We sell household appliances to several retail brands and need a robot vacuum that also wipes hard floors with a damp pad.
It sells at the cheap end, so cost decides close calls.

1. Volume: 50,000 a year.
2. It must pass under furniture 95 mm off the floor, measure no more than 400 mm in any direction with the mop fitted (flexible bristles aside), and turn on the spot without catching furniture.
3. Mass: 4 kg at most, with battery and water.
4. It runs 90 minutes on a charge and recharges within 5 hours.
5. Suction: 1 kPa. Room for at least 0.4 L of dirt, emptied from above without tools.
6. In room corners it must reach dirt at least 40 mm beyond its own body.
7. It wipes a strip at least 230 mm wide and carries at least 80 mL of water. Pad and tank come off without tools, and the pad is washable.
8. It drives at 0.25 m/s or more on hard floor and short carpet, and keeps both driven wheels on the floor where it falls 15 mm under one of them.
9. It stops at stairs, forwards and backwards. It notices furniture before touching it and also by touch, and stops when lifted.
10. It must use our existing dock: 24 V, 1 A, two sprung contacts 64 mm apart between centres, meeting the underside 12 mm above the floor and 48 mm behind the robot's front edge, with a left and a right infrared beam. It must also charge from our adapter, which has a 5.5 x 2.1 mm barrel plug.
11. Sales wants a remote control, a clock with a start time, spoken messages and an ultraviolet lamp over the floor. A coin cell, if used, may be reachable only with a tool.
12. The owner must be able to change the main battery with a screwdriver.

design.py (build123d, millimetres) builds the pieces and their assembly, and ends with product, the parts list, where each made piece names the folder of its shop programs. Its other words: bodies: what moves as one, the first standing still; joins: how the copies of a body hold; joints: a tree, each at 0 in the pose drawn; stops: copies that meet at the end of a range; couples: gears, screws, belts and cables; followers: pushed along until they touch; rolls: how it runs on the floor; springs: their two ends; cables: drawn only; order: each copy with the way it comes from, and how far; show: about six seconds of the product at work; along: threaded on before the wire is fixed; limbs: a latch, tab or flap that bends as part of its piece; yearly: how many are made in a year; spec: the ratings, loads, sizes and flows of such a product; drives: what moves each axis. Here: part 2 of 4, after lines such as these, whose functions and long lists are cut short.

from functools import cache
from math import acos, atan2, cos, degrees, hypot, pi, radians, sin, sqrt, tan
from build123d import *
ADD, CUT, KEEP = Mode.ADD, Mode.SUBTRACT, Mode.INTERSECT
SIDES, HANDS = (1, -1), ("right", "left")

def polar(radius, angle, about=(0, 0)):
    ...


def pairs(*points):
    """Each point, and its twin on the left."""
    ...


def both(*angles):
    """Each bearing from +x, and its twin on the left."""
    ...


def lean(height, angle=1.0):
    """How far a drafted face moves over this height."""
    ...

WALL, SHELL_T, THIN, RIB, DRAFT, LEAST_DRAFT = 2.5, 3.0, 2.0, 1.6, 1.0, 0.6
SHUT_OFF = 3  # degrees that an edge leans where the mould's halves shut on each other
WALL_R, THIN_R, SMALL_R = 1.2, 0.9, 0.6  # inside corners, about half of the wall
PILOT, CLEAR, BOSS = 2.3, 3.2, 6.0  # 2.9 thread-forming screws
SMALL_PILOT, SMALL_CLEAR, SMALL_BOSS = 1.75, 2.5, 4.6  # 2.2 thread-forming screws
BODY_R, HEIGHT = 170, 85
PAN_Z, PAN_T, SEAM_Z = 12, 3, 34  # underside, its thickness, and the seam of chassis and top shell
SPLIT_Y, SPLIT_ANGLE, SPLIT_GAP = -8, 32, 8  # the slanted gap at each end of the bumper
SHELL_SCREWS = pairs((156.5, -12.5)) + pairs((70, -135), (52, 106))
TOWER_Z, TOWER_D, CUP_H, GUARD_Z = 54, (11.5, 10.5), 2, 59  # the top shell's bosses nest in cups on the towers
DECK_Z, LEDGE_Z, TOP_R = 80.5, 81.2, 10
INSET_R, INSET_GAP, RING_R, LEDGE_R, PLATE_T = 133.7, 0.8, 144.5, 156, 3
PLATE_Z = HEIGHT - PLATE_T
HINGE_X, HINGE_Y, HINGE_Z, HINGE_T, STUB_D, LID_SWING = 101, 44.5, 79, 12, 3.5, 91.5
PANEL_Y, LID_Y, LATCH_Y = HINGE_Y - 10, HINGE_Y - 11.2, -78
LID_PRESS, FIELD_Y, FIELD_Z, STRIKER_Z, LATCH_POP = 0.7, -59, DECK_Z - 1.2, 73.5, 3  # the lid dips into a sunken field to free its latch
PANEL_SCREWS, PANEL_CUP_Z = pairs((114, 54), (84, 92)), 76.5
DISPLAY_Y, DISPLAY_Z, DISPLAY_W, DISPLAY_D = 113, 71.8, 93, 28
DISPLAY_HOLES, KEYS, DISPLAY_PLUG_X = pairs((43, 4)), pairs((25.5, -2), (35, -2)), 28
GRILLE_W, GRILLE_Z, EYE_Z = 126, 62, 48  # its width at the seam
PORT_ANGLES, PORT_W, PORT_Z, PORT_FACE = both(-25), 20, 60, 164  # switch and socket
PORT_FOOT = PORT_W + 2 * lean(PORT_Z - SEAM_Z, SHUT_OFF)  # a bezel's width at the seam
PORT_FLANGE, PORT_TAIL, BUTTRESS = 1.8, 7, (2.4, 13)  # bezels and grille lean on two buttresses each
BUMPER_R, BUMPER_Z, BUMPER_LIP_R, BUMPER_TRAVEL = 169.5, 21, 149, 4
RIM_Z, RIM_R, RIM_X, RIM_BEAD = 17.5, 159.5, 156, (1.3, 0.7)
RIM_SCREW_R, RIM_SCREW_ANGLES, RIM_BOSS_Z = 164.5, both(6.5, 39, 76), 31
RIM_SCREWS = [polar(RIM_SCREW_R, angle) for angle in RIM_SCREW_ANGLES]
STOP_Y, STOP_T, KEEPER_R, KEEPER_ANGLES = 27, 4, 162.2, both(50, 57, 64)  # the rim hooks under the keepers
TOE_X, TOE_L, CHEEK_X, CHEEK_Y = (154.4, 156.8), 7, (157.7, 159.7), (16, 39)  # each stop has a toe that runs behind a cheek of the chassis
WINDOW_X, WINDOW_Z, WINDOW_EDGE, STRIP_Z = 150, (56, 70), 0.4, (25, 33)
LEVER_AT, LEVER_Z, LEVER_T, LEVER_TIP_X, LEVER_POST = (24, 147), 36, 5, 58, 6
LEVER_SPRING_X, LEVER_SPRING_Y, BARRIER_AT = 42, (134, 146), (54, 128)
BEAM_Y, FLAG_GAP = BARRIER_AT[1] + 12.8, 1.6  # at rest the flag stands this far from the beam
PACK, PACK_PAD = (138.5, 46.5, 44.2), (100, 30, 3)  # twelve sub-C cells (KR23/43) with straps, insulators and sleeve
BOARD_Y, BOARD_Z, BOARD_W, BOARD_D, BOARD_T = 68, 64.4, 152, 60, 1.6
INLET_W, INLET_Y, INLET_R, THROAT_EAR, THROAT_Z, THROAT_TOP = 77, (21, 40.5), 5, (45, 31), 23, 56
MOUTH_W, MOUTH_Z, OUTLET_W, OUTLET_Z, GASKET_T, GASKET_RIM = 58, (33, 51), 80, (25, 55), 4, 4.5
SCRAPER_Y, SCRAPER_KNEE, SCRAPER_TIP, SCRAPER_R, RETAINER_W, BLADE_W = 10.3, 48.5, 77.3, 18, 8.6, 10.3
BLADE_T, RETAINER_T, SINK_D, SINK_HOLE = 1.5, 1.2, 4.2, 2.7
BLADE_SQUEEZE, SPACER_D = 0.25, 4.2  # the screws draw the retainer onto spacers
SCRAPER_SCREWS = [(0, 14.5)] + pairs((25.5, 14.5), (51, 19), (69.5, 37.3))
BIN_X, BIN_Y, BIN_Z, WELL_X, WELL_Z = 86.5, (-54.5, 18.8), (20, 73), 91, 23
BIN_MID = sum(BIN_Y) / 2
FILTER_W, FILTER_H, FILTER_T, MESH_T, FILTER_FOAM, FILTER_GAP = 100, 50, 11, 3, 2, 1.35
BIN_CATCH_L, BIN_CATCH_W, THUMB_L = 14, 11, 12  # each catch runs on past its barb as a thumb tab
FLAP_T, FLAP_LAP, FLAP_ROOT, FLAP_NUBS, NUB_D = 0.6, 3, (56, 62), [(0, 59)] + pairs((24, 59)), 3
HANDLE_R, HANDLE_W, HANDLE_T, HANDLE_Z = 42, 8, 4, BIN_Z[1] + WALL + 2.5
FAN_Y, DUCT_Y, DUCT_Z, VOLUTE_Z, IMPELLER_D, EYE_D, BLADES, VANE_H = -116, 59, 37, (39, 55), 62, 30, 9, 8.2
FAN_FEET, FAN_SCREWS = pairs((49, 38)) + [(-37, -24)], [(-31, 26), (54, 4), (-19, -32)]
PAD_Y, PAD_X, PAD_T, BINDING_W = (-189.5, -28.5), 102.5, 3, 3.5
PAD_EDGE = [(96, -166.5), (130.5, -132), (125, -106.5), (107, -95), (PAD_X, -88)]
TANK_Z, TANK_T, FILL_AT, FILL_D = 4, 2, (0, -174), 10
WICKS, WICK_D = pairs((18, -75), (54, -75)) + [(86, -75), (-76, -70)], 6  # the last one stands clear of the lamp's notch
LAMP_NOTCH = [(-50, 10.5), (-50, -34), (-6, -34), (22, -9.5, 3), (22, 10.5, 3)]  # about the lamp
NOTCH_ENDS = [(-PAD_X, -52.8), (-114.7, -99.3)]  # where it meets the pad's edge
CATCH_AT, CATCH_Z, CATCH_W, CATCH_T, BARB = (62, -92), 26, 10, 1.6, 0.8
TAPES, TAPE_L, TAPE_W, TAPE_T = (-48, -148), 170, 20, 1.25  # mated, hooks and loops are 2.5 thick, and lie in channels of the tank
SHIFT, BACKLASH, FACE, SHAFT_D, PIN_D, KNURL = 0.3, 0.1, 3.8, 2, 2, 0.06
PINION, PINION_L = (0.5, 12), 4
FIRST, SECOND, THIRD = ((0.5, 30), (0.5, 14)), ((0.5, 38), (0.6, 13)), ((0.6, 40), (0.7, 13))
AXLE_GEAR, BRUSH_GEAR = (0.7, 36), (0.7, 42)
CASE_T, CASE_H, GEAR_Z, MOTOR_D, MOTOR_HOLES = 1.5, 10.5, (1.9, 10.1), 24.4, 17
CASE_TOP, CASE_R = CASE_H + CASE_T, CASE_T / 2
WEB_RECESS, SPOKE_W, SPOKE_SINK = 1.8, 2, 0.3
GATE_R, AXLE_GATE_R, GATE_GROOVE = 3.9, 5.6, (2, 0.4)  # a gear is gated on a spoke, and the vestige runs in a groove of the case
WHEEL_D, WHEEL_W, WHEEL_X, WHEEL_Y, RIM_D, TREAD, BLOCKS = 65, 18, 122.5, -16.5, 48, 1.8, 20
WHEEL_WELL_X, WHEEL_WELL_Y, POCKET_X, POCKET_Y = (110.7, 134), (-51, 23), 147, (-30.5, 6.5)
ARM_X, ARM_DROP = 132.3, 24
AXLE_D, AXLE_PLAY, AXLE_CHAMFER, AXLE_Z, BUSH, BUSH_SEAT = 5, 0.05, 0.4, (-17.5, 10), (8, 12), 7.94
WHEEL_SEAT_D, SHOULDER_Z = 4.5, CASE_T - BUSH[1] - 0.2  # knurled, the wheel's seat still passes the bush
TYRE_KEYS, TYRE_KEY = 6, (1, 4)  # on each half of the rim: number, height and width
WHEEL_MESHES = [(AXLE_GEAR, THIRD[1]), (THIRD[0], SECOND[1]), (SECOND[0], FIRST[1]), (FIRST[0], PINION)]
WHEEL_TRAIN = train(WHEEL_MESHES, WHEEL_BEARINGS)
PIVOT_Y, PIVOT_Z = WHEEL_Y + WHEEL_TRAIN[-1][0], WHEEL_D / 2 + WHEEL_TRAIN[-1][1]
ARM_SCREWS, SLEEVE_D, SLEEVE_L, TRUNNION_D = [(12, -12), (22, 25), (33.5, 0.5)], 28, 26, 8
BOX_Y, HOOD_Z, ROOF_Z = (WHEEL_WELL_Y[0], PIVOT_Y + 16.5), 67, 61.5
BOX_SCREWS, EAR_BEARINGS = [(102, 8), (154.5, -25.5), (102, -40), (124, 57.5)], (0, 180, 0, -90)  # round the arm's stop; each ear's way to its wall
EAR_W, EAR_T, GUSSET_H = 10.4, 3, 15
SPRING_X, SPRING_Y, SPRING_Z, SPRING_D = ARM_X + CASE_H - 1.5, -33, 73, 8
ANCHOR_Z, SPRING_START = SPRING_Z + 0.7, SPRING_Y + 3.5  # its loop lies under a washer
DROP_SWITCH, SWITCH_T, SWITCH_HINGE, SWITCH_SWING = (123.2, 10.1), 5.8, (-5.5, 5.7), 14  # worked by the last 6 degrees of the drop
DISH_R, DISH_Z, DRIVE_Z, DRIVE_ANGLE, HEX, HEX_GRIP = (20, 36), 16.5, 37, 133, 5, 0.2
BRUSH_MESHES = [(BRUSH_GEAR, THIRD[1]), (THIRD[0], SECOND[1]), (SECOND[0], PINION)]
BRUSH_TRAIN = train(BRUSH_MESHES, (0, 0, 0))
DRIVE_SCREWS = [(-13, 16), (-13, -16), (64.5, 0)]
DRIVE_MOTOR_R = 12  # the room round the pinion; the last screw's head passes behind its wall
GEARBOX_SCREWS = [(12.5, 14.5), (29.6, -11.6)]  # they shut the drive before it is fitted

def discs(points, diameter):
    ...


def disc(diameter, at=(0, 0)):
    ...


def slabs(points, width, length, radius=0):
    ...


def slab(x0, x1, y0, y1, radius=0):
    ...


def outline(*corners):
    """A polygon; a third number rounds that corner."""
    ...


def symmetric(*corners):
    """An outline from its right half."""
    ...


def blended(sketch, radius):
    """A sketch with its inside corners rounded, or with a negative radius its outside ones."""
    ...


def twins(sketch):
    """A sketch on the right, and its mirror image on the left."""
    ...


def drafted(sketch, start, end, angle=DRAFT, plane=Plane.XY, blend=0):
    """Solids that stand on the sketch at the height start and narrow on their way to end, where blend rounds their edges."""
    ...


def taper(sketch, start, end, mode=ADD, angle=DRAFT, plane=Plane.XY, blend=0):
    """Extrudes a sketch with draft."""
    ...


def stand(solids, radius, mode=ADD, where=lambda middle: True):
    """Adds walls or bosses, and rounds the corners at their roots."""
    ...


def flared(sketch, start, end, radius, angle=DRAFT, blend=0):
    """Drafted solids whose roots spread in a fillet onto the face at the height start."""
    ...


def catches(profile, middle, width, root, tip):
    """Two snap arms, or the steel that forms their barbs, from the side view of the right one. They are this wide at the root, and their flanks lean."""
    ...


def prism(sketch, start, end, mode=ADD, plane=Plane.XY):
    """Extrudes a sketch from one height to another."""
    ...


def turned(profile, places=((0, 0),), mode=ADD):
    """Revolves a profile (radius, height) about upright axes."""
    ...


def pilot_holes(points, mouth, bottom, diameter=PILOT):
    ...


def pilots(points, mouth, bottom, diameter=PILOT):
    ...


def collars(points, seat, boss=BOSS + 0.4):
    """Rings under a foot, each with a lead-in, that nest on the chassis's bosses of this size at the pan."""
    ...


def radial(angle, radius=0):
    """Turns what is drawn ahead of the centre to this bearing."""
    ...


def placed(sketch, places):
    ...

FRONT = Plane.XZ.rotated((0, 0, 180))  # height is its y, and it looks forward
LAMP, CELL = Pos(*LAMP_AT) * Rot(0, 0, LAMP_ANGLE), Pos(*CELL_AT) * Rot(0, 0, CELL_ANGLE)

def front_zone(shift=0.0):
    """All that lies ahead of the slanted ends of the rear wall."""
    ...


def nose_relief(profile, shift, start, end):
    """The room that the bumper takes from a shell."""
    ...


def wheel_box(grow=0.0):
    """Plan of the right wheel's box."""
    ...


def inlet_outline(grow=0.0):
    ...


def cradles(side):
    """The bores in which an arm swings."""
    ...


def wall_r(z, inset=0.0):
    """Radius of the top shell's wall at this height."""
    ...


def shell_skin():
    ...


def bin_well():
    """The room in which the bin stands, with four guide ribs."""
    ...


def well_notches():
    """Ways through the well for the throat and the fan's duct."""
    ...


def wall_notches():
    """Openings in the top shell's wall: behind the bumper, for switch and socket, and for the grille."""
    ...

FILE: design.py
def make_top_shell():
    under, ring, roof = DECK_Z - SHELL_T, INSET_R + INSET_GAP + SHELL_T, HEIGHT - SHELL_T
    hinges, latch = pairs((HINGE_X, HINGE_Y)), (0, LATCH_Y)
    display = [(x, DISPLAY_Y + y) for x, y in DISPLAY_HOLES]
    deep_ribs = placed(slab(-THIN / 2, THIN / 2, 100, 168), [radial(angle) for angle in both(-42, -53, -74)]) + slabs([(0, -66)], 307, THIN) + slabs([(0, -92)], 280, THIN)
    deep_ribs += (disc(2 * RING_R) - disc(2 * (RING_R - THIN))) & slab(-170, 170, -170, -66)
    low_ribs = twins(slabs([(128, -42), (128, -52)], 72, 1.8))
    well = lambda wall: slab(-WELL_X - wall, WELL_X + wall, BIN_Y[0] - 1 - wall, BIN_Y[1] + 1 + wall, 5 + wall)
    with BuildPart() as room:
        turned(outline((0, 30), (wall_r(30, SHELL_T), 30), (wall_r(roof - 1, SHELL_T), roof - 1, TOP_R - SHELL_T), (BUMPER_LIP_R, roof), (ring + 0.1, roof, WALL_R), (ring, under), (0, under)))
        step = outline((RING_R - WALL - 0.2, 90), (RING_R - WALL, LEDGE_Z - SHELL_T), (LEDGE_R - THIN, LEDGE_Z - SHELL_T, THIN_R), (LEDGE_R - 1.1, 28), (180, 28), (180, 90))
        add(nose_relief(step, -4, 91, 27), mode=CUT)
        prism(inset(-150, FIELD_Y + 2, -INSET_GAP - 2), FIELD_Z - SHELL_T, DECK_Z, CUT)
        add([*drafted(deep_ribs, HEIGHT, 60.5, LEAST_DRAFT), *drafted(low_ribs, HEIGHT, 72, LEAST_DRAFT)], mode=CUT)
    with BuildPart() as shell:
        add(shell_skin())
        add(room.part, mode=CUT)
        add(wall_notches(), mode=CUT)
        add(flared(well(WALL), under, WELL_Z, 1, LEAST_DRAFT))
        with BuildPart():  # the well's root under the sunken field
            add(flared(well(WALL - 0.05), FIELD_Z - SHELL_T, under - 4, 1))
            prism(slab(-100, 100, -70, FIELD_Y + 2), 0, HEIGHT, KEEP)
        add([*drafted(slabs(hinges, HINGE_T + 13, 7.5, 1), under + 0.5, HINGE_Z - 3.5),
             *drafted(discs(PANEL_SCREWS, 9), under + 0.5, PANEL_CUP_Z - 1.7), *drafted(discs(display, SMALL_BOSS), under + 0.5, DISPLAY_Z + BOARD_T),
             *drafted(discs(SHELL_SCREWS[4:], BOSS + 0.4), under + 0.5, TOWER_Z, LEAST_DRAFT),
             *drafted(discs(SHELL_SCREWS[:4], BOSS + 0.4), roof + 0.5, TOWER_Z, LEAST_DRAFT)])
        add([*bin_well(), *well_notches(), *drafted(twins(slab(HINGE_X - HINGE_T / 2 - 0.4, HINGE_X + HINGE_T / 2 + 0.4, HINGE_Y - 30, HINGE_Y + 6)), DECK_Z + 1, HINGE_Z - 4),
             *drafted(slabs(hinges, HINGE_T + 9, STUB_D + 0.2), DECK_Z + 1, HINGE_Z - STUB_D / 2, 0), *drafted(discs(PANEL_SCREWS, SMALL_BOSS + 0.8), DECK_Z + 1, PANEL_CUP_Z),
             *drafted(discs(PANEL_SCREWS, SMALL_CLEAR + 0.5), PANEL_CUP_Z + 1, PANEL_CUP_Z - 3, 0),
             *drafted(slabs([latch], 10.2, 8.2) + slab(-40, 40, DISPLAY_Y - 12, DISPLAY_Y + 13, 3), DECK_Z + 1, under - 2, 0),
             *pilot_holes(SHELL_SCREWS, TOWER_Z, TOWER_Z + 20), *pilot_holes(display, DISPLAY_Z + BOARD_T, DECK_Z - 1, SMALL_PILOT)], mode=CUT)
    return shell.part


def inset(y0, y1, shrink=0.0):
    """The part of the round top between two lines."""
    return disc(2 * (INSET_R - shrink)) & slab(-150, 150, y0, y1)


def make_lid():
    """Its two feet meet the sunken field when it is pressed."""
    feet = pairs((30, -122))
    frame = slab(-80, 80, BIN_Y[0] + 4, BIN_Y[1] - 6, 5) - slab(-80 + RIB, 80 - RIB, BIN_Y[0] + 4 + RIB, BIN_Y[1] - 6 - RIB, 5 - RIB)
    striker = symmetric((1.3, PLATE_Z), (1.3, STRIKER_Z + 2.6), (2.3, STRIKER_Z + 2.6), (2.3, STRIKER_Z + 1.8), (0.8, STRIKER_Z))
    with BuildPart() as lid:
        prism(inset(-150, LID_Y), PLATE_Z, HEIGHT)
        taper(frame, PLATE_Z, BIN_Z[1] + WALL + 1.5)  # keeps the bin down
        prism(discs(feet, 3), FIELD_Z + lean(HINGE_Y - feet[0][1] + 1.5, LID_PRESS), PLATE_Z)
        sockets = pairs((HINGE_X, HINGE_Y - 19.2))
        prism(slabs(sockets, HINGE_T + 2.6, 15.4) - slabs(sockets, HINGE_T + 0.1, 13.1), DECK_Z + 0.7, PLATE_Z)
        prism(striker, LATCH_Y - 1.2, LATCH_Y + 1.2, plane=FRONT)
    return lid.part


def make_hinge_arm():
    """A goose neck about its pivot: x is forward, y is up."""
    inner, outer, top = 12.7, 16.5, PLATE_Z - HINGE_Z
    with BuildSketch() as neck:
        add((disc(2 * outer) - disc(2 * inner)) & slab(-outer - 1, 2.5, -outer - 1, 0))
        add(slab(-2.5, 2.5, -inner - 1, 0) + disc(5) + slab(-inner - 13, -inner, 0, top))
    with BuildPart() as arm:
        for side in SIDES:
            taper(neck.sketch, 0, side * HINGE_T / 2, angle=LEAST_DRAFT)
            taper(disc(STUB_D), side * HINGE_T / 2, side * (HINGE_T / 2 + 4))
    return arm.part


def make_top_panel():
    with BuildPart() as panel:
        prism(inset(PANEL_Y, 150), PLATE_Z, HEIGHT)
        chamfer(panel.edges().filter_by(Axis.X).sort_by(Axis.Z)[-1], 1)
        prism(inset(PANEL_Y + 20, 150) - inset(PANEL_Y, 150, 1.8), DECK_Z, PLATE_Z)
        prism(slabs(pairs((HINGE_X - HINGE_T / 2 - 2.6, HINGE_Y), (HINGE_X + HINGE_T / 2 + 2.6, HINGE_Y)), 1.6, 6), HINGE_Z + STUB_D / 2 + 0.15, PLATE_Z)
        taper(discs(PANEL_SCREWS, SMALL_BOSS), PLATE_Z, PANEL_CUP_Z)
        pilots(PANEL_SCREWS, PANEL_CUP_Z, PLATE_Z, SMALL_PILOT)
        prism(discs([(x, DISPLAY_Y + y) for x, y in KEYS], 9), HEIGHT - 0.4, HEIGHT, CUT)  # touch keys
    return panel.part


def wall_band(outer, inner, low, high):
    """Profile of a band that follows the top shell's wall, between two depths."""
    return outline((wall_r(low, inner), low), (wall_r(low, outer), low), (wall_r(high, outer), high), (wall_r(high, inner), high))


def eye_outline(grow=0.0):
    return slabs([(0, EYE_Z)], 20 + 2 * grow, 12 + 2 * grow, 5 + grow)


def make_grille():
    face, pitch = lambda grow: symmetric((GRILLE_W / 2 + grow, SEAM_Z), (GRILLE_W / 2 + grow - lean(GRILLE_Z - SEAM_Z, SHUT_OFF), GRILLE_Z)), 4.6
    holes = [(side * (15 + pitch * (column + row % 2 / 2)), EYE_Z + 4 * (row - 2)) for side in SIDES for row in range(5) for column in range(10 - row % 2)]
    with BuildPart() as ears:
        turned(wall_band(SHELL_T + 0.1, SHELL_T + 1.6, SEAM_Z, GRILLE_Z - 2))
        prism(face(3) - face(-2.5), 100, 180, KEEP, Plane.XZ)
    with BuildPart() as grille:
        turned(wall_band(0.6, SHELL_T + 0.1, SEAM_Z, GRILLE_Z))
        prism(face(0), 100, 180, KEEP, Plane.XZ)
        add(ears.part)
        prism(discs(holes, 3) + eye_outline(), 100, 180, CUT, Plane.XZ)
    return grille.part


def make_rear_window():
    """The rear receiver's window, looking along z."""
    with BuildPart() as window:
        prism(Pos(0, -EYE_Z) * eye_outline(-0.1), 0, 2.8)
        prism(slabs([(0, 0)], 23, 15, 4), -1.2, 0)
        prism(slabs([(0, 0)], 15, 9, 3), -1.2, 1.2, CUT)
    return window.part


def bezel(opening):
    """A recessed plate in the side wall, looking along z from its face. Its flange's tail stands in a slot of the chassis."""
    half = (PORT_Z - SEAM_Z) / 2
    frame = lambda side, end=0, *radius: symmetric((PORT_FOOT / 2 - side, end - half, *radius), (PORT_W / 2 - side, half - end, *radius))
    with BuildPart() as plate:
        prism(slab(-PORT_FOOT / 2 - 3.2, PORT_FOOT / 2 + 3.2, -half - PORT_TAIL, half), 0, PORT_FLANGE)
        add(drafted(frame(0), PORT_FLANGE, 5.2) + drafted(slabs([(0, 0)], PORT_W - 0.4, 2 * half), 0, -2))
        roots = plate.edges().filter_by_position(Axis.Z, -0.1, PORT_FLANGE + 0.1).filter_by_position(Axis.Y, -half - 1, half - 1)
        fillet(roots.filter_by_position(Axis.X, -PORT_FOOT / 2, PORT_FOOT / 2), SMALL_R)
        taper(frame(1.5, 1.5, 1), 5.2, 0, CUT, blend=SMALL_R)
        prism(opening, -2, 0, CUT)
    return plate.part


def make_switch_bezel():
    return bezel(slabs([(0, 0)], 12.9, 19.2))


def make_socket_bezel():
    return bezel(disc(8.2))


# ---------------------------------------------------------------- bumper

def bumper_r(z, inset=0.0):
    return BUMPER_R - inset - lean(z - BUMPER_Z)


def bumper_band(outer, inner, low, high):
    return outline((bumper_r(low, inner), low), (bumper_r(low, outer), low), (bumper_r(high, outer), high), (bumper_r(high, inner), high))


def bumper_skin():
    return outline((0, BUMPER_Z), (BUMPER_R, BUMPER_Z), (bumper_r(HEIGHT - 1), HEIGHT - 1, TOP_R), (BUMPER_LIP_R, HEIGHT), (0, HEIGHT))


def window_outline(inset=0.0):
    return symmetric((WINDOW_X - inset, WINDOW_Z[0] + inset), (WINDOW_X - 2 - inset, WINDOW_Z[1] - inset, 5 - inset))


def make_bumper():
    with BuildPart() as bumper:
        turned(bumper_skin())
        turned(outline((0, 20), (bumper_r(20, SHELL_T), 20), (bumper_r(HEIGHT - 4, SHELL_T), HEIGHT - 4, TOP_R - SHELL_T), (BUMPER_LIP_R, HEIGHT - 2.6),
                       (BUMPER_LIP_R, 90), (0, 90)), mode=CUT)
        taper(front_zone(SPLIT_GAP), BUMPER_Z, 90, KEEP)
        bosses = placed(disc(5.4) + slab(-1.5, 1.5, 0, 3.6), [radial(angle, RIM_SCREW_R) for angle in RIM_SCREW_ANGLES])
        taper(bosses, RIM_BOSS_Z, BUMPER_Z, angle=LEAST_DRAFT)
        taper(twins(slab(TOE_X[0] + 1, 165.5, STOP_Y - STOP_T / 2, STOP_Y + STOP_T / 2)), RIM_BOSS_Z, 26, angle=SHUT_OFF)  # the stops lean as their slots do
        taper(twins(slab(*TOE_X, STOP_Y - STOP_T / 2 + 0.4, STOP_Y + STOP_T / 2 + TOE_L)), RIM_BOSS_Z, 26, angle=LEAST_DRAFT)
        pilots(RIM_SCREWS, BUMPER_Z, RIM_BOSS_Z - 1.5, SMALL_PILOT)
        prism(window_outline(), 60, 175, CUT, FRONT)
        outer_edges = [edge for edge in bumper.edges(Select.NEW) if hypot(*tuple(edge @ 0.5)[:2]) > bumper_r(WINDOW_Z[0], SHELL_T / 2)]
        fillet(outer_edges, WINDOW_EDGE)  # no feather edge where the window runs out of the wall
    return bumper.part


def make_bumper_rim():
    width, height = RIM_BEAD
    opening = lambda grow: (disc(2 * (RIM_R + grow)) & slab(-RIM_X - grow, RIM_X + grow, -20, 180)) + slab(-14 - grow, 14 + grow, 150, 165.5 + grow, 1 + grow)
    with BuildPart() as rim:
        turned(outline((150, RIM_Z), (BODY_R - 1.2, RIM_Z), (BODY_R, RIM_Z + 1.2), (BODY_R, BUMPER_Z), (150, BUMPER_Z)))
        marks = placed(slabs([(0, 0)], 19, 14), [radial(angle, RIM_SCREW_R) for angle in both(17, 54)])
        prism(marks, RIM_Z, RIM_Z + 0.4, CUT)
        prism(opening(width), RIM_Z - height, RIM_Z + 1)  # a bead runs along its inner edge
        taper(front_zone(SPLIT_GAP), BUMPER_Z, RIM_Z - height, KEEP)
        taper(opening(0), RIM_Z - height, BUMPER_Z, CUT)
        prism(slab(-13, 13, 160, 168, 1), RIM_Z - height, RIM_Z + 1.2, CUT)
        prism(discs(RIM_SCREWS, 4.6), RIM_Z, RIM_Z + 2, CUT)
        prism(discs(RIM_SCREWS, SMALL_CLEAR), RIM_Z, BUMPER_Z, CUT)
    return rim.part


def make_bumper_window():
    foot, head, end = WINDOW_Z[0] - 2.5, WINDOW_Z[1] + 2.5, polar(260, 22.5)
    with BuildPart() as pane:
        turned(bumper_band(0.1, SHELL_T + 0.5, *WINDOW_Z))
        prism(window_outline(0.1), 0, 175, KEEP, FRONT)
    with BuildPart() as window:
        seat, back = bumper_r(WINDOW_Z[0], SHELL_T + 0.02), bumper_r(WINDOW_Z[0], SHELL_T + 1.6)
        turned(outline((back, foot), (seat, foot), (seat, WINDOW_Z[0]), (bumper_r(head, SHELL_T + 0.02), head), (back - 0.2, head)))
        taper(symmetric((1, 0), end, (end[0], 260)), WINDOW_Z[0] - 3, head + 1, KEEP)
        add(pane.part)
    return window.part


def make_bumper_strip():
    low, high = STRIP_Z
    with BuildPart() as strip:
        turned(outline((bumper_r(low), low), (bumper_r(low, -1.2), low + 0.5), (bumper_r(high, -1.2), high - 1), (bumper_r(high), high)))
        prism(slab(-175, 175, 24, 175), low, high, KEEP)
    return strip.part


def lever_tip():
    """Centre of the lever's round nose, which bears on the bumper; about its pivot."""
    reach = bumper_r(LEVER_Z + LEVER_T / 2, SHELL_T) - 3.05
    return (LEVER_TIP_X - LEVER_AT[0], sqrt(reach ** 2 - LEVER_TIP_X ** 2) - LEVER_AT[1])


def make_lever():
    """The same both ways up, so that it serves on both sides."""
    tip, spring, back, flag = lever_tip(), LEVER_SPRING_X - LEVER_AT[0], LEVER_SPRING_Y[1] - LEVER_AT[1], BARRIER_AT[0] - LEVER_AT[0]
    with BuildPart() as lever:
        arm = outline((0, back), (spring + 4, back), (tip[0], tip[1] - 3), (tip[0], tip[1] + 0.5), (spring + 3, back + 3.5), (0, back + 3.5))
        extrude(arm + disc(LEVER_POST + 4) + disc(6, tip), amount=LEVER_T / 2, both=True)
        extrude(slab(flag - 2.5, flag + 2.5, BEAM_Y + FLAG_GAP - LEVER_AT[1], 3, 1), amount=0.7, both=True)
        prism(disc(3.6, (spring, 0)), -back - 0.5, -back + 2.5, plane=Plane.XZ)
        extrude(disc(LEVER_POST + 0.2) + disc(2.6, tip), amount=LEVER_T, both=True, mode=CUT)
    return lever.part


# ---------------------------------------------------------------- throat, scraper, bin and fan

def throat_mouth(grow=0.0):
    return slab(-MOUTH_W / 2 - grow, MOUTH_W / 2 + grow, MOUTH_Z[0] - grow, MOUTH_Z[1] + grow, 2 + grow / 2)


def hood(inset):
    """The throat's side view: it curves back toward the bin."""
    front, top = INLET_Y[1] + 0.4 - inset, THROAT_TOP - inset
    return outline((15, 5), (front + 0.9, 5), (front + 0.1, 28, 20), (front - 1.5, top, 13.5 - inset), (15, top))


def make_throat():
    with BuildPart() as passage:
        taper(inlet_outline(-1.8), PAN_Z, THROAT_TOP, angle=LEAST_DRAFT)
        prism(hood(THIN + 0.2), -45, 45, KEEP, Plane.YZ)
    with BuildPart() as throat:
        taper(inlet_outline(0.1), THROAT_Z, THROAT_TOP + 1, angle=LEAST_DRAFT)
        prism(hood(0), -45, 45, KEEP, Plane.YZ)
        taper(inlet_outline(0.1), THROAT_Z, PAN_Z, angle=LEAST_DRAFT)
        prism(slabs([(0, THROAT_EAR[1])], 2 * THROAT_EAR[0] + 8, 8, 3.9) - discs(pairs(THROAT_EAR), CLEAR), THROAT_Z, THROAT_Z + THIN)
        add(passage.part, mode=CUT)
        prism(throat_mouth(), INLET_Y[0] - 1, INLET_Y[0] + 5, CUT, FRONT)
    return throat.part


def scraper_corners(offset):
    """Right half of a line along the scraper, this far ahead of its rear edge: the knee with its radius, and the tip."""
    reach, step = SCRAPER_TIP - SCRAPER_KNEE, offset * cos(radians(45))
    return (SCRAPER_KNEE - lean(offset, 22.5), SCRAPER_Y + offset, SCRAPER_R - offset), (SCRAPER_TIP - step, SCRAPER_Y + reach + step)


def scraper_strip(rear, front):
    return symmetric(*scraper_corners(rear), *reversed(scraper_corners(front)))


def make_retainer():
    with BuildPart() as retainer:
        prism(scraper_strip(0, RETAINER_W), 0, RETAINER_T)
        with Locations(Plane.XY.rotated((0, 180, 0))), Locations(*SCRAPER_SCREWS):
            CounterSinkHole(SINK_HOLE / 2, SINK_D / 2, counter_sink_angle=90)
    return retainer.part


def make_blade():
    under = PAN_Z - BLADE_T
    with BuildPart() as blade:
        taper(scraper_strip(RETAINER_W + 0.1, BLADE_W), under, 1, angle=2)
        prism(symmetric((42, 1), (80, 11), (80, PAN_Z)), 0, 60, KEEP, FRONT)  # the wings rise over the brushes
        prism(scraper_strip(0, BLADE_W) - discs(SCRAPER_SCREWS, SPACER_D + 0.2), under, PAN_Z + BLADE_SQUEEZE)
    return blade.part


def gasket(inner, outer, thickness=GASKET_T):
    with BuildPart() as foam:
        prism(outer - inner, 0, thickness)
    return foam.part


def make_throat_gasket():
    return gasket(throat_mouth(), throat_mouth(GASKET_RIM))


def outlet(grow=0.0):
    return slab(-OUTLET_W / 2 - grow, OUTLET_W / 2 + grow, OUTLET_Z[0] - grow, OUTLET_Z[1] + grow, 2 + grow / 2)


def make_duct_gasket():
    return gasket(outlet(), outlet(GASKET_RIM))


def make_battery_pad():
    with BuildPart() as pad:
        prism(slabs([(0, 0)], PACK_PAD[0], PACK_PAD[1], 3), 0, PACK_PAD[2])
    return pad.part


def bin_outline(grow=0.0):
    return slab(-BIN_X - grow, BIN_X + grow, BIN_Y[0] - grow, BIN_Y[1] + grow, max(4.5 + grow, 1))


FILTER_Y = BIN_Y[0] + WALL + lean(BIN_Z[1] - BIN_Z[0] - WALL)  # foot of the bin's rear wall, inside
FILTER_STACK = FILTER_GAP + FILTER_T + MESH_T


def make_bin():
    low, high = BIN_Z
    half, front = FILTER_W / 2 + 0.2, FILTER_Y + FILTER_STACK
    guide = outline((half, BIN_Y[0] - 2), (half + 2.2, BIN_Y[0] - 2), (half + 2.2, front + 2.2, 3), (half - 3, front + 2.2), (half - 3, front), (half, front, 1))
    with BuildPart() as room:
        taper(bin_outline(-WALL), high, low + WALL)
        stand(drafted(twins(guide), low + 1, high + 1, LEAST_DRAFT), 1, CUT, lambda middle: low + WALL + 1 < middle.Z < high - 1)
        fillet(room.edges().group_by(Axis.Z)[0], THIN_R)
    with BuildPart() as box:
        taper(bin_outline(), high, low, blend=3)
        add(room.part, mode=CUT)
        taper(slabs(pairs((BIN_X, BIN_MID)), 2.6, 16), high, high - BIN_CATCH_L, angle=LEAST_DRAFT)  # ledges for the lid's catches
        prism(throat_mouth() + discs(FLAP_NUBS, NUB_D), BIN_Y[1] - 4, BIN_Y[1] + 1, CUT, FRONT)
        prism(outlet(), BIN_Y[0] - 1, BIN_Y[0] + 4, CUT, FRONT)
    return box.part


FLAP_FACE = Plane(Pos(0, BIN_Y[1] - WALL - lean(BIN_Z[1])) * Rot(-DRAFT, 0, 0) * FRONT.location)  # the bin's front wall, inside


def make_bin_flap():
    """It hangs over the bin's mouth by three nubs in the wall; the air lifts it, and it falls shut when the fan stops."""
    half = MOUTH_W / 2 + FLAP_LAP
    with BuildPart() as flap:
        prism(slab(-half, half, MOUTH_Z[0] - FLAP_LAP, FLAP_ROOT[1], 2), -FLAP_T, 0, plane=FLAP_FACE)
        prism(slab(-half, half, *FLAP_ROOT, 2), -1.6, 0, plane=FLAP_FACE)
        prism(discs(FLAP_NUBS, NUB_D + 0.4), BIN_Y[1] - WALL - 1, BIN_Y[1] - 0.3, plane=FRONT)
    return flap.part


LID_ARM, LID_HOOK_Z, LID_BARB = BIN_X + 1.6, BIN_Z[1] - BIN_CATCH_L - 0.05, 1.25  # the inner face of a catch where its barb starts
LID_ARM_ROOT = (LID_ARM + lean(BIN_Z[1] + WALL - LID_HOOK_Z, LEAST_DRAFT), BIN_Z[1] + WALL)


def lid_catch_windows():
    """Room for the steel that forms the barbs of the bin's lid."""
    tip, top = LID_ARM - LID_BARB - 0.1, LID_ARM_ROOT[1]
    profile = [LID_ARM_ROOT, (LID_ARM, LID_HOOK_Z), (tip, LID_HOOK_Z), (tip - lean(top - LID_HOOK_Z, SHUT_OFF), top)]
    return catches(profile, BIN_MID, BIN_CATCH_W, BIN_Z[1], LID_HOOK_Z - THUMB_L)


def make_bin_lid():
    seat, top, back, lug = BIN_Z[1], BIN_Z[1] + WALL, LID_ARM + 1.7, HANDLE_R + 1.8
    hook, tip, filters = LID_HOOK_Z, LID_HOOK_Z - THUMB_L, FILTER_Y + FILTER_STACK - lean(FILTER_H - 3)
    arm = [LID_ARM_ROOT, (LID_ARM, hook), (LID_ARM - LID_BARB, hook), (LID_ARM - LID_BARB, hook - 0.8), (LID_ARM, hook - 4), (LID_ARM + 0.1, tip), (back - 0.3, tip), (back, seat), (back, top)]
    keeper = outline((filters, seat), (filters + 0.04, seat - 1.8), (filters + 1, seat - 3), (filters + 1.9, seat - 3), (filters + 2, seat))  # presses the filters home
    with BuildPart() as lid:
        prism(bin_outline() + slabs([(0, BIN_MID)], 2 * back, 20, 1), seat, top)
        prism(bin_outline(-WALL - 0.25) - bin_outline(-WALL - 1.6) - slab(-FILTER_W / 2 - 4, FILTER_W / 2 + 4, -70, BIN_MID), seat - 2.5, seat)
        prism(keeper, -FILTER_W / 2 + 5, FILTER_W / 2 - 5, plane=Plane.YZ)
        add(lid_catch_windows(), mode=CUT)
        add(catches(arm, BIN_MID, BIN_CATCH_W, seat, tip))
        taper(slabs(pairs((lug, 0)), 3, 7, 0.6), top, HANDLE_Z + 2.6)
        taper(slabs(pairs((HANDLE_R - HANDLE_W / 2, HANDLE_T / 2 + 1)), 6, 2), top, HANDLE_Z + 2.6)  # stops of the raised handle
        prism(slab(-4, 4, -HANDLE_R + 2, -HANDLE_R + 4), top, HANDLE_Z - HANDLE_T / 2)
        prism(disc(PIN_D + 0.1, (0, HANDLE_Z)), -lug - 2, lug + 2, CUT, Plane.YZ)
    return lid.part


def make_handle():
    with BuildPart() as handle:
        extrude((disc(2 * HANDLE_R) - disc(2 * (HANDLE_R - HANDLE_W))) & slab(-50, 50, -50, 0), amount=HANDLE_T / 2, both=True)
        for side in SIDES:
            prism(disc(HANDLE_T - 0.1), side * (HANDLE_R - HANDLE_W), side * HANDLE_R, plane=Plane.YZ)
            prism(disc(PIN_D - 0.03), side * (HANDLE_R - 7), side * HANDLE_R, CUT, Plane.YZ)
    return handle.part


def filter_outline(inset=0.0):
    return slab(-FILTER_W / 2 + inset, FILTER_W / 2 - inset, inset, FILTER_H - inset, 1)


def make_filter_frame():
    with BuildPart() as frame:
        taper(filter_outline(), FILTER_T, 0, angle=LEAST_DRAFT)
        taper(filter_outline(1.6), FILTER_T, 1.5, CUT, LEAST_DRAFT)
        prism(filter_outline(4) - slabs(pairs((15, FILTER_H / 2)), 2, FILTER_H), 0, 1.5, CUT)
    return frame.part


def make_filter_gasket():
    return gasket(filter_outline(4), filter_outline(0.8), FILTER_FOAM)


def make_mesh_frame():
    with BuildPart() as frame:
        prism(filter_outline(), 0, MESH_T)
        fillet(frame.edges().group_by(Axis.Z)[-1], THIN_R)  # clear of the bin's inside corners
        prism(filter_outline(4) - slabs(pairs((15, FILTER_H / 2)), 2, FILTER_H) - slabs([(0, FILTER_H / 2)], FILTER_W, 2), 0, MESH_T, CUT)
        prism(filter_outline(1.5), 0, 0.5, CUT)
    return frame.part


def make_mesh():
    with BuildPart() as mesh:
        prism(filter_outline(1.7), 0, 0.5)
    return mesh.part


def spiral(grow, exit_y):
    """The fan's volute: three quarter circles that widen toward the outlet."""
    with BuildSketch() as plan:
        with BuildLine():
            RadiusArc((2, -34 - grow), (-34 - grow, 2), 36 + grow)
            RadiusArc((-34 - grow, 2), (6, 42 + grow), 40 + grow)
            RadiusArc((6, 42 + grow), (50 + grow, -2), 44 + grow)
            Polyline((50 + grow, -2), (50 + grow, exit_y), (14 - grow, exit_y), (14 - grow, -34 - grow), (2, -34 - grow))
        make_face()
    return plan.sketch


def duct_passage():
    """From the bin's outlet down to the impeller's eye; it narrows all the way in."""
    half, (low, high), mouth, spread = OUTLET_W / 2, OUTLET_Z, DUCT_Y + 1, lean(1)
    with BuildPart() as passage:
        prism(outline((mouth, low - spread), (mouth, high + spread), (56.5, high - 0.05, 2), (45.2, DUCT_Z, 3), (-20, DUCT_Z - 1), (-20, low + 1.2)), -50, 50, plane=Plane.YZ)
        stand(drafted(symmetric((half + spread, mouth), (half - 0.2, 49, 10), (22, 0, 20), (15, -17, 8)), 0, 70, 0), WALL_R, KEEP,
              lambda middle: middle.Y < mouth - 0.1)
    return passage.part


DUCT_FACE = Pos(0, DUCT_Y + 1) * Rot(DRAFT, 0, 0) * FRONT.location  # it leans as the bin's wall does, and squeezes the foam by a third all round


def make_fan_housing():
    floor, top = VOLUTE_Z
    half, (low, high) = OUTLET_W / 2 + 2.4, OUTLET_Z
    duct = symmetric((half, DUCT_Y + 5), (half, 48.5, 12), (24.3, -0.8, 22), (16.6, -19.3, 10))
    feet = discs(FAN_FEET[:2], 9.8) + disc(8, FAN_FEET[2]) + slab(-FAN_FEET[0][0], FAN_FEET[0][0], FAN_FEET[0][1] - 4, FAN_FEET[0][1] + 4) + outline(FAN_FEET[2], (-34, -27), (-10, -20), (-25, -5), (-40, -21))
    flange = slab(-half - 3, half + 3, DUCT_Y - 2.4, DUCT_Y + 2)
    volute = spiral(THIN + 0.2, -39)
    with BuildPart() as funnel:
        taper(slab(-half, half, 40, DUCT_Y + 1), DUCT_Z, high + 2.3)
        prism(outline((DUCT_Y - 0.5, DUCT_Z), (DUCT_Y - 0.5, 60), (57, 60), (43.8, floor, WALL_R), (40, floor), (40, DUCT_Z)), -50, 50, KEEP, Plane.YZ)
    with BuildPart() as belly:
        add(flared(duct, DUCT_Z, low - 1.8, WALL_R, blend=3))
        prism(volute + duct + feet, 0, DUCT_Z, KEEP)
    with BuildPart() as housing:
        taper(volute + discs(FAN_SCREWS, BOSS + 0.4), DUCT_Z, top, angle=LEAST_DRAFT)
        prism(duct + feet, DUCT_Z, floor)
        add([belly.part, funnel.part])
        taper(slab(-5, 17, 40, 46), DUCT_Z, floor + 3)
        collars(FAN_FEET[:2], DUCT_Z)
        taper(flange, DUCT_Z, high + GASKET_RIM)
        taper(flange, DUCT_Z, low - GASKET_RIM)
        prism(slab(-60, 60, 0, 70), 0, 10, CUT, Plane(DUCT_FACE))
        taper(spiral(0, -45), top, floor, CUT, LEAST_DRAFT, blend=1)
        add(duct_passage(), mode=CUT)
        prism(disc(EYE_D) + discs(FAN_FEET, CLEAR), DUCT_Z - 1.5, floor, CUT)
        pilots(FAN_SCREWS, top, floor)
    return housing.part


FAN_MOTOR_SCREWS = [(0, 12.5), (0, -12.5)]


def make_fan_cover():
    with BuildPart() as cover:
        prism(spiral(THIN, -39) + discs(FAN_SCREWS, 7.5), 0, THIN)
        prism(disc(13.1) + discs(FAN_SCREWS + FAN_MOTOR_SCREWS, CLEAR), 0, THIN, CUT)
    return cover.part

def make_impeller():
    """The back plate, with backward-curved blades that hang under it."""
    with BuildSketch() as blade:
        with BuildLine():
            ThreePointArc(polar(EYE_D / 2 + 0.5, 0), polar(23, 27), polar(IMPELLER_D / 2 - 0.5, 46))
            offset(amount=0.6)
        make_face()
    with BuildPart() as impeller:
        taper(placed(blade.sketch, [Rot(0, 0, 360 / BLADES * k) for k in range(BLADES)]), 0, -VANE_H)
        turned(outline((0, 1.5), (IMPELLER_D / 2 + 0.3, 1.5), (IMPELLER_D / 2 + 0.3, 0), (3.8, 0, 1.5), (3.3, -7), (0, -7)))
        prism(disc(2.97), -7, 1.5, CUT)
    return impeller.part


def make_shroud():
    with BuildPart() as shroud:
        turned(outline((EYE_D / 2 - 1, 0), (IMPELLER_D / 2 + 0.3, 0), (IMPELLER_D / 2 + 0.3, -1.2), (EYE_D / 2 + 1, -1.2), (EYE_D / 2 + 1, -1.9), (EYE_D / 2 - 1, -1.9)))
        prism(disc(EYE_D - 0.6) - disc(EYE_D - 2), 0, 0.8)
    return shroud.part


# ---------------------------------------------------------------- mop

def mop_outline(inset=0.0):
    with BuildSketch() as plan:
        with BuildLine() as edge:
            arc = TangentArc((0, PAD_Y[0]), PAD_EDGE[0], tangent=(1, 0))
            for point in PAD_EDGE[1:]:
                arc = TangentArc(arc @ 1, point, tangent=arc % 1)
            FilletPolyline(PAD_EDGE[-1], (PAD_X, PAD_Y[1]), (0, PAD_Y[1]), radius=6)
            mirror(about=Plane.YZ)
        make_face()
        add(LAMP * outline(*LAMP_NOTCH), mode=CUT)  # leaves the lamp's window free
        fillet([plan.vertices().sort_by_distance((*end, 0))[0] for end in NOTCH_ENDS], 6)
        if inset:
            offset(amount=-inset)
    return plan.sketch


def make_pad():
    with BuildPart() as pad:
        prism(mop_outline(BINDING_W), 0, PAD_T)
    return pad.part


def make_binding():
    with BuildPart() as binding:
        prism(mop_outline() - mop_outline(BINDING_W), 0, PAD_T)
        fillet(binding.edges().group_by(Axis.Z)[0] + binding.edges().group_by(Axis.Z)[-1], 1)
    return binding.part


def make_tank():
    top, floor = PAN_Z - TANK_T, TANK_Z + TANK_T
    dry_wells = pairs((CATCH_AT[0] + 1.5, CATCH_AT[1]))
    baffles = slabs(pairs((36, -52), (72, -52), (20, -110), (96, -122), (44, -146)) + [(0, -52), (0, -146)], 1.2, 26)
    channels, roof = lambda grow: slabs([(0, y) for y in TAPES], TAPE_L + 2 * grow, TAPE_W + 2 * grow, grow), PAD_T + 2 * TAPE_T
    with BuildPart() as tank:
        taper(mop_outline(1), top, TANK_Z)
        taper(mop_outline(1 + TANK_T), top, floor, CUT)
        taper(channels(0.5 + TANK_T), floor, roof + TANK_T)
        taper(channels(0.5), TANK_Z, roof, CUT)
        taper(baffles + (slabs(dry_wells, 7, CATCH_W + 5, 1.5) - slabs(dry_wells, 4, CATCH_W + 2)), floor, top)
        prism(discs(WICKS, WICK_D + 3) - slabs(WICKS, 2, 12), floor, floor + 1.5)  # slit, so that the last water reaches the wicks
        prism(discs(WICKS, WICK_D - 0.3), TANK_Z, top, CUT)
    return tank.part


def tank_catch_face():
    """The barbed face of a catch, from the underside of the tank's top up to the barb's tip."""
    face, under, ramp = CATCH_AT[0] + CATCH_T / 2, PAN_Z - TANK_T, CATCH_Z - 0.3
    return [(face - lean(ramp - under, LEAST_DRAFT), under), (face, ramp), (face + BARB + 0.3, CATCH_Z + BARB)]


def tank_catch_windows():
    """Room for the steel that forms the barbs of the tank's catches."""
    (_, under), _, (reach, tip) = face = tank_catch_face()
    return catches([*face, (reach + 0.2, tip), (reach + 0.2 + lean(tip - under, SHUT_OFF), under)], CATCH_AT[1], CATCH_W, PAN_Z, CATCH_Z + 4)


def make_tank_top():
    """The barbs bear on ramps of 45 degrees, so that a pull of about 25 N frees the tank."""
    (_, under), (front, _), (reach, tip) = face = tank_catch_face()
    back = front - CATCH_T
    arm = [*face, (reach, tip + 0.5), (front - 0.2, CATCH_Z + 4), (back + 0.1, CATCH_Z + 4), (back - 0.12, under)]
    with BuildPart() as top:
        prism(mop_outline(1) - disc(FILL_D, FILL_AT) - disc(1.5, (20, FILL_AT[1])), PAN_Z - TANK_T, PAN_Z)
        prism(mop_outline(TANK_T + 1.2) - mop_outline(TANK_T + 2.4), PAN_Z - TANK_T - 1.2, PAN_Z - TANK_T)
        add(tank_catch_windows(), mode=CUT)
        add(catches(arm, CATCH_AT[1], CATCH_W, PAN_Z, CATCH_Z + 4))
    return top.part


def make_plug():
    with BuildPart() as plug:
        turned(outline((0, 2), (7.5, 2, 1), (7.5, 0), (FILL_D / 2 + 0.35, 0), (FILL_D / 2 + 0.35, -2.5), (FILL_D / 2 - 0.5, -3.8), (3, -3.8), (3, 0), (0, 0)))
        prism(slab(-13, -5, -3, 3, 2), 0, 1.2)
    return plug.part


def make_wick():
    with BuildPart() as wick:
        prism(disc(WICK_D), 0, 5)
    return wick.part


# ---------------------------------------------------------------- gears and gear cases

def tip_r(gear, shift):
    return gear[0] * (gear[1] / 2 + 1 + shift)


def toothed(gear, shift):
    """Involute teeth of 20 degrees, the first on +x."""
    (module, count), pressure = gear, radians(20)
    pitch = module * count / 2
    base, tip, root = pitch * cos(pressure), tip_r(gear, shift), pitch - module * (1.25 - shift)
    involute = lambda angle: tan(angle) - angle
    thickness = module * (pi / 2 + 2 * shift * tan(pressure)) - BACKLASH / 2
    half = lambda radius: degrees(thickness / (2 * pitch) + involute(pressure) - involute(acos(min(base / radius, 1))))
    start = max(base, root + 0.1)
    flank = lambda side: [polar(radius, side * half(radius)) for radius in (start, (2 * start + tip) / 3, tip)]
    with BuildSketch() as tooth:
        with BuildLine():
            for side in SIDES:
                ThreePointArc(*flank(side))
            Line(flank(1)[-1], flank(-1)[-1])
            Polyline(flank(1)[0], polar(root - 0.2, half(start)), polar(root - 0.2, -half(start)), flank(-1)[0])
        make_face()
    with BuildSketch() as wheel:
        Circle(root)
        with PolarLocations(0, count):
            add(tooth.sketch)
    return wheel.sketch


def web_recess(wheel, hub):
    return disc(2 * (tip_r(wheel, -SHIFT) - 2.25 * wheel[0] - 1.6)) - disc(hub)


def spokes():
    return placed(slab(0, 15, -SPOKE_W / 2, SPOKE_W / 2), [Rot(0, 0, 120 * k) for k in range(3)])


def double_gear(wheel, pinion):
    length = GEAR_Z[1] - GEAR_Z[0]
    with BuildPart() as gear:
        prism(toothed(wheel, -SHIFT), 0, FACE)
        prism(toothed(pinion, SHIFT), FACE, length)
        prism(web_recess(wheel, 5.2), 0, SPOKE_SINK, CUT)
        prism(web_recess(wheel, 5.2) - spokes(), 0, WEB_RECESS, CUT)
        prism(disc(5.2), -0.25, length + 0.25)
        prism(disc(PIN_D + 0.1), -1, length + 1, CUT)
    return gear.part


def make_first_gear():
    return double_gear(*FIRST)


def make_second_gear():
    return double_gear(*SECOND)


def make_third_gear():
    return double_gear(*THIRD)


def make_pinion():
    with BuildPart() as pinion:
        prism(toothed(PINION, SHIFT) - disc(SHAFT_D - 0.03), 0, PINION_L)
    return pinion.part


def make_axle_gear():
    with BuildPart() as gear:
        prism(toothed(AXLE_GEAR, -SHIFT), GEAR_Z[1] - FACE, GEAR_Z[1])
        prism(web_recess(AXLE_GEAR, 8.2), GEAR_Z[1] - SPOKE_SINK, GEAR_Z[1], CUT)
        prism(web_recess(AXLE_GEAR, 8.2) - spokes(), GEAR_Z[1] - WEB_RECESS, GEAR_Z[1], CUT)
        taper(disc(8.2), GEAR_Z[1] + 0.2, CASE_T + 0.2, angle=LEAST_DRAFT)
        prism(disc(AXLE_D - 0.14), 0, CASE_TOP, CUT)
    return gear.part


HEX_Z = (DRIVE_Z - 18.5, DRIVE_Z - 10)  # the brush's shaft, down from the top of its drive


def hexagon(across):
    with BuildSketch() as section:
        RegularPolygon(across / 2, 6, major_radius=False)
    return section.sketch


def make_brush_gear():
    with BuildPart() as gear:
        prism(toothed(BRUSH_GEAR, -SHIFT), GEAR_Z[0], GEAR_Z[0] + FACE)
        prism(web_recess(BRUSH_GEAR, 8), GEAR_Z[0], GEAR_Z[0] + WEB_RECESS, CUT)
        turned(outline((0, 0), (2.95, 0), (2.95, CASE_T + 0.15), (4, CASE_T + 0.15), (4, GEAR_Z[0] + FACE), (3.8, CASE_H - 0.15), (3, CASE_H - 0.15), (2.92, HEX_Z[0]), (0, HEX_Z[0])))
        taper(hexagon(HEX), HEX_Z[0], HEX_Z[1], angle=LEAST_DRAFT)
        taper(disc(3.2), 0, HEX_Z[1] - 2, CUT, 1.2)
    return gear.part


def case_radii(meshes):
    """Room round each shaft, from the output to the motor."""
    motor = DRIVE_MOTOR_R if meshes == BRUSH_MESHES else SLEEVE_D / 2 + 1 - CASE_T
    return [tip_r(wheel, -SHIFT) + 0.6 for wheel, _ in meshes] + [motor]


def case_outline(centres, meshes, grow=0.0, ears=()):
    with BuildSketch() as plan:
        for centre, radius in zip(centres, case_radii(meshes)):
            add(disc(2 * (radius + grow), centre))
        for ear in ears:
            add(ear)
    return plan.sketch


def motor_screws(centres):
    (x0, y0), (x1, y1) = centres[-2:]
    return [polar(MOTOR_HOLES / 2, degrees(atan2(y1 - y0, x1 - x0)) + turn, centres[-1]) for turn in (90, -90)]


def case_holes(centres, screw):
    return discs(centres[1:-1], PIN_D - 0.03) + disc(6.5, centres[-1]) + discs(motor_screws(centres), screw)


def pin_seats(centres):
    """Blind seats in a cover carry the outer ends of the gear pins."""
    taper(discs(centres[1:-1], PIN_D + 2.4), CASE_TOP, CASE_TOP + 1.2)
    prism(discs(centres[1:-1], PIN_D + 0.1), CASE_H, CASE_TOP + 0.1, CUT)


def gate_grooves(centres, face, way, radius=GATE_R):
    width, depth = GATE_GROOVE
    prism(discs(centres, 2 * radius + width) - discs(centres, 2 * radius - width), face, face + way * depth, CUT)


def handed(part, side):
    """The left arm's pieces are mirror images of the right one's."""
    return part if side > 0 else mirror(part, Plane.XZ)


def gear_room(centres, meshes):
    """The room round the gears, rounded where its bays meet and at its floor."""
    return drafted(blended(case_outline(centres, meshes), CASE_R), CASE_H, CASE_T, LEAST_DRAFT, blend=CASE_R)


def blended_outline(centres, meshes, screws, blend):
    """The gear room's wall and its screw ears, blended into each other."""
    return blended(case_outline(centres, meshes, CASE_T, [discs(screws, 5.2)]), blend)


def arm_outline():
    return blended_outline(WHEEL_TRAIN, WHEEL_MESHES, ARM_SCREWS, 5)


def drive_outline():
    return blended_outline(BRUSH_TRAIN, BRUSH_MESHES, GEARBOX_SCREWS, 2)


def arm_case(side, cored=False):
    """The seat of the bush is cored under size, and reamed."""
    pivot = WHEEL_TRAIN[-1]
    eye, knee = SPRING_Z - PIVOT_Z, ROOF_Z - PIVOT_Z
    lug = Pos(*pivot) * (symmetric((9, 11), (3, knee), (3, eye + 3, 2)) - disc(2.2, (-0.4, eye)))
    finger = outline((-9, 11), (-7.2, 11), (-1.2, knee - 0.4), (-1.2, eye - 1.6), (-3, eye - 1.6), (-3, knee))  # it works the drop switch
    buttresses = Pos(*pivot) * (outline((9, 11), (4.2, 21.6), (2.6, 21.6), (7.3, 11)) + finger)
    shoulder, sleeve = WHEEL_WELL_X[0] + 0.3 - ARM_X, SLEEVE_D / 2
    with BuildPart() as case:
        taper(arm_outline(), CASE_H, -1, angle=LEAST_DRAFT)
        turned(outline((sleeve + 0.7, 0, CASE_R), (90, 0), (90, -2), (sleeve + 0.7, -2)), [pivot], CUT)  # the floor blends into the sleeve
        prism(lug, CASE_H - 3, CASE_H)  # the spring hooks in here
        taper(buttresses, CASE_H - 3, 0, angle=LEAST_DRAFT)
        add(gear_room(WHEEL_TRAIN, WHEEL_MESHES), mode=CUT)
        turned(outline((0, 0), (sleeve + 0.81, 0), (sleeve + 0.6, shoulder), (sleeve, shoulder), (sleeve - 0.06, -SLEEVE_L), (0, -SLEEVE_L)), [pivot])
        taper(disc(MOTOR_D + 0.7, pivot), -SLEEVE_L, 0, CUT, 0.55, blend=CASE_R)
        add(flared(disc(BUSH[0] + 4.4), 0, CASE_T - BUSH[1], CASE_R))
        prism(case_holes(WHEEL_TRAIN, CLEAR), 0, CASE_T, CUT)
        gate_grooves([WHEEL_TRAIN[1], WHEEL_TRAIN[3]], CASE_T, -1)
        taper(disc(BUSH_SEAT - 0.3 * cored), CASE_T - BUSH[1], CASE_T, CUT, LEAST_DRAFT * cored)
        pilots(ARM_SCREWS, CASE_H, 1.5, SMALL_PILOT)
    return handed(case.part, side)


def arm_cover(side):
    pivot, shoulder = WHEEL_TRAIN[-1], POCKET_X - 0.3 - ARM_X
    with BuildPart() as cover:
        prism(arm_outline(), CASE_H, CASE_TOP)
        turned(outline((0, CASE_TOP), (5.5, CASE_TOP), (5.4, shoulder), (TRUNNION_D / 2, shoulder), (TRUNNION_D / 2 - 0.05, shoulder + 3), (0, shoulder + 3)), [pivot])
        taper(disc(5.5, pivot), CASE_H, shoulder + 1.3, CUT)
        pin_seats(WHEEL_TRAIN)
        gate_grooves([WHEEL_TRAIN[2]], CASE_H, 1)
        gate_grooves([WHEEL_TRAIN[0]], CASE_H, 1, AXLE_GATE_R)
        prism(discs(ARM_SCREWS, SMALL_CLEAR), CASE_H, CASE_TOP, CUT)
    return handed(cover.part, side)


def make_right_gear_case():
    return arm_case(1)


def make_left_gear_case():
    return arm_case(-1)


def make_right_gear_cover():
    return arm_cover(1)


def make_left_gear_cover():
    return arm_cover(-1)


def drive_ears():
    nearest = lambda point: min(BRUSH_TRAIN, key=lambda centre: hypot(point[0] - centre[0], point[1] - centre[1]))
    ears = []
    for point in DRIVE_SCREWS:
        with BuildSketch() as ear:
            with Locations(nearest(point)):
                SlotCenterPoint((0, 0), (point[0] - nearest(point)[0], point[1] - nearest(point)[1]), 7)
        ears.append(ear.sketch & disc(20, point))
    return ears


def make_brush_case():
    with BuildPart() as case:
        taper(drive_outline(), CASE_H, 0, angle=LEAST_DRAFT)
        prism(case_outline(BRUSH_TRAIN, BRUSH_MESHES, CASE_T - 0.5, drive_ears()) - discs(DRIVE_SCREWS, CLEAR), CASE_H - THIN, CASE_H)
        add(gear_room(BRUSH_TRAIN, BRUSH_MESHES), mode=CUT)
        prism(case_holes(BRUSH_TRAIN, 2.2) + disc(6.15), 0, CASE_T, CUT)
        gate_grooves([BRUSH_TRAIN[2]], CASE_T, -1)
        pilots(GEARBOX_SCREWS, CASE_H, 1.5, SMALL_PILOT)
    return case.part


def make_brush_cover():
    with BuildPart() as cover:
        prism(drive_outline() + drive_ears(), CASE_H, CASE_TOP)
        taper(disc(9.4), CASE_TOP, HEX_Z[0] - 0.5)
        taper(disc(6.25), CASE_H, HEX_Z[0], CUT, LEAST_DRAFT)
        pin_seats(BRUSH_TRAIN)
        gate_grooves([BRUSH_TRAIN[1]], CASE_H, 1)
        prism(discs(DRIVE_SCREWS, CLEAR) + discs(GEARBOX_SCREWS, SMALL_CLEAR), CASE_H, CASE_TOP, CUT)
    return cover.part


# ---------------------------------------------------------------- wheels, brushes and caster

def stop_slot():
    """The slot in a housing's roof whose rear end stops the dropping arm."""
    height = ROOF_Z + THIN - PIVOT_Z
    return slab(ARM_X - 0.6, SPRING_X + 2.1, PIVOT_Y - lean(height, ARM_DROP) - 3 / cos(radians(ARM_DROP)), PIVOT_Y + 5)


def housing_ear():
    """About its screw, with a gusset on each side; the housing's wall lies toward +x."""
    half, reach = EAR_W / 2, 8
    with BuildPart() as ear:
        taper(outline((reach, half), (-half, half, 2), (-half, -half, 2), (reach, -half)), 0, EAR_T, angle=LEAST_DRAFT)
        taper(slabs([(2.3, side * (half - 0.1 - RIB / 2)) for side in SIDES], 11, RIB), EAR_T, GUSSET_H, angle=LEAST_DRAFT)
        prism(outline((-half - 1, EAR_T), (-3, EAR_T), (reach - 1.5, GUSSET_H), (-half - 1, GUSSET_H)), -half, half, CUT, Plane.XZ)
        prism(disc(CLEAR), 0, EAR_T, CUT)
    return ear.part


def wheel_housing(side):
    inner, middle = WHEEL_WELL_X
    roof, cheek = ROOF_Z + THIN, middle + 1
    arch = lambda grow: disc(2 * (HOOD_Z - WHEEL_D / 2 + grow), (WHEEL_Y, WHEEL_D / 2))
    with BuildPart() as outer:
        prism(outline((inner - 2.2, ROOF_Z - 1), (cheek + 1, ROOF_Z - 1), (cheek + 1, roof), (cheek, roof, THIN_R), (cheek - 0.2, HOOD_Z + 3), (inner - 2, HOOD_Z + 3)), -20, 60, plane=Plane.XZ)
        prism(arch(WALL), 100, 140, KEEP, Plane.YZ)
    with BuildPart() as room:
        taper(slab(inner + 0.2, middle - 1.2, -60, 30), ROOF_Z - 4, HOOD_Z + 1)
        stand(drafted(arch(0), 100, 140, 0, Plane.YZ), THIN_R, KEEP, lambda middle: middle.Z > ROOF_Z)
    ear, third = housing_ear(), (ARM_X + CASE_H / 2, WHEEL_Y + WHEEL_TRAIN[1][0])
    stop = WHEEL_D / 2 + WHEEL_TRAIN[1][1] + case_radii(WHEEL_MESHES)[1] + CASE_T
    with BuildPart() as housing:
        taper(wheel_box(WALL + 0.1), PIVOT_Z, roof, angle=LEAST_DRAFT, blend=THIN + THIN_R)
        add(outer.part)
        add([Pos(*screw, PIVOT_Z) * Rot(0, 0, bearing) * ear for screw, bearing in zip(BOX_SCREWS, EAR_BEARINGS)])
        collars(BOX_SCREWS[:2], PIVOT_Z)
        taper(wheel_box(0.2), PIVOT_Z, ROOF_Z, CUT, LEAST_DRAFT, blend=THIN_R)
        add([room.part, *cradles(1)], mode=CUT)
        prism(slabs([third], 9, 1.6), stop, ROOF_Z)  # the arm rides on this rib
        taper(disc(BOSS + 1, (SPRING_X, SPRING_Y)), ROOF_Z + 0.3, SPRING_Z - 0.7)
        taper(disc(5, (SPRING_X, SPRING_Y)), SPRING_Z - 0.7, ANCHOR_Z)
        pilots([(SPRING_X, SPRING_Y)], ANCHOR_Z, ROOF_Z + THIN)
        prism(Pos(*DROP_SWITCH) * discs(pairs((3.25, 0)), 1.85), ROOF_Z + 1, ROOF_Z + THIN + 4)
        prism(stop_slot(), ROOF_Z - 1, ROOF_Z + 3, CUT)
    return housing.part if side > 0 else mirror(housing.part, Plane.YZ)


def make_right_wheel_housing():
    return wheel_housing(1)


def make_left_wheel_housing():
    return wheel_housing(-1)


def tyre_keys(row):
    """Keys from the middle of the rim to one side, in turn with those of the other: they drive the tyre and keep it on."""
    height, width = TYRE_KEY
    return placed(slab(RIM_D / 2 - 1, RIM_D / 2 + height, -width / 2, width / 2), [Rot(0, 0, 360 / TYRE_KEYS * (k + row / 2)) for k in range(TYRE_KEYS)])


def make_wheel():
    """About its middle; the closed side looks inboard."""
    half, rim, hub_end = WHEEL_W / 2, RIM_D / 2, ARM_X + SHOULDER_Z - WHEEL_X
    with BuildPart() as wheel:
        turned(outline((0, -half), (rim, -half), (rim + 0.15, 0), (rim, half), (rim - 1.9, half), (rim - 2.2, -half + 2.2, 1), (4.8, -half + 2.2), (4.7, hub_end), (0, hub_end)))
        taper(placed(slab(4, rim - 1, -0.8, 0.8), [Rot(0, 0, 60 * k) for k in range(6)]), -half + 1, hub_end - 0.8)
        for row, side in enumerate(SIDES):
            taper(tyre_keys(row), 0, side * half, angle=LEAST_DRAFT)
        taper(disc(WHEEL_SEAT_D + 0.04), hub_end, ARM_X + AXLE_Z[0] - WHEEL_X - 0.2, CUT, 0.55)
    return wheel.part


def make_tyre():
    half, pitch = WHEEL_W / 2, 360 / BLOCKS
    block = outline(polar(RIM_D / 2 + 1, -pitch / 3.4), polar(WHEEL_D / 2 + 0.5, -pitch / 4.2), polar(WHEEL_D / 2 + 0.5, pitch / 4.2), polar(RIM_D / 2 + 1, pitch / 3.4))
    with BuildPart() as tyre:
        prism(disc(WHEEL_D - 2 * TREAD), -half, half)
        for row, side in enumerate(SIDES):
            prism(placed(block, [Rot(0, 0, pitch * (k + row / 2)) for k in range(BLOCKS)]) & disc(WHEEL_D), 0, side * half)
            prism(tyre_keys(row), 0, side * half, CUT)
        prism(disc(RIM_D - 0.6), -half, half, CUT)
    return tyre.part


def make_axle():
    """Knurled where the wheel and the gear are pressed on."""
    with BuildPart() as axle:
        prism(disc(WHEEL_SEAT_D), AXLE_Z[0], SHOULDER_Z)
        prism(disc(AXLE_D - AXLE_PLAY), SHOULDER_Z, AXLE_Z[1])
        rims = axle.edges().filter_by(GeomType.CIRCLE).sort_by(Axis.Z)
        chamfer([rims[0], rims[-1]], AXLE_CHAMFER)
    return axle.part


def coil(outer, wire, length):
    with BuildPart() as spring:
        prism(disc(outer) - disc(outer - 2 * wire), 0, length)
    return spring.part


# Free, that spring is 43 inside its hooks, with 0.26 N/mm and 2 N of initial tension. The wheel's pull also swings the arm down,
# so the spring is light enough that the arm stays on its stop at the rated torque, without the tank too.
WHEEL_SPRING = (SPRING_D, 0.8, PIVOT_Y - 3 - SPRING_START)  # outside, wire, fitted length
LEVER_SPRING = (4.8, 0.4, LEVER_SPRING_Y[1] - LEVER_SPRING_Y[0] + 0.3)
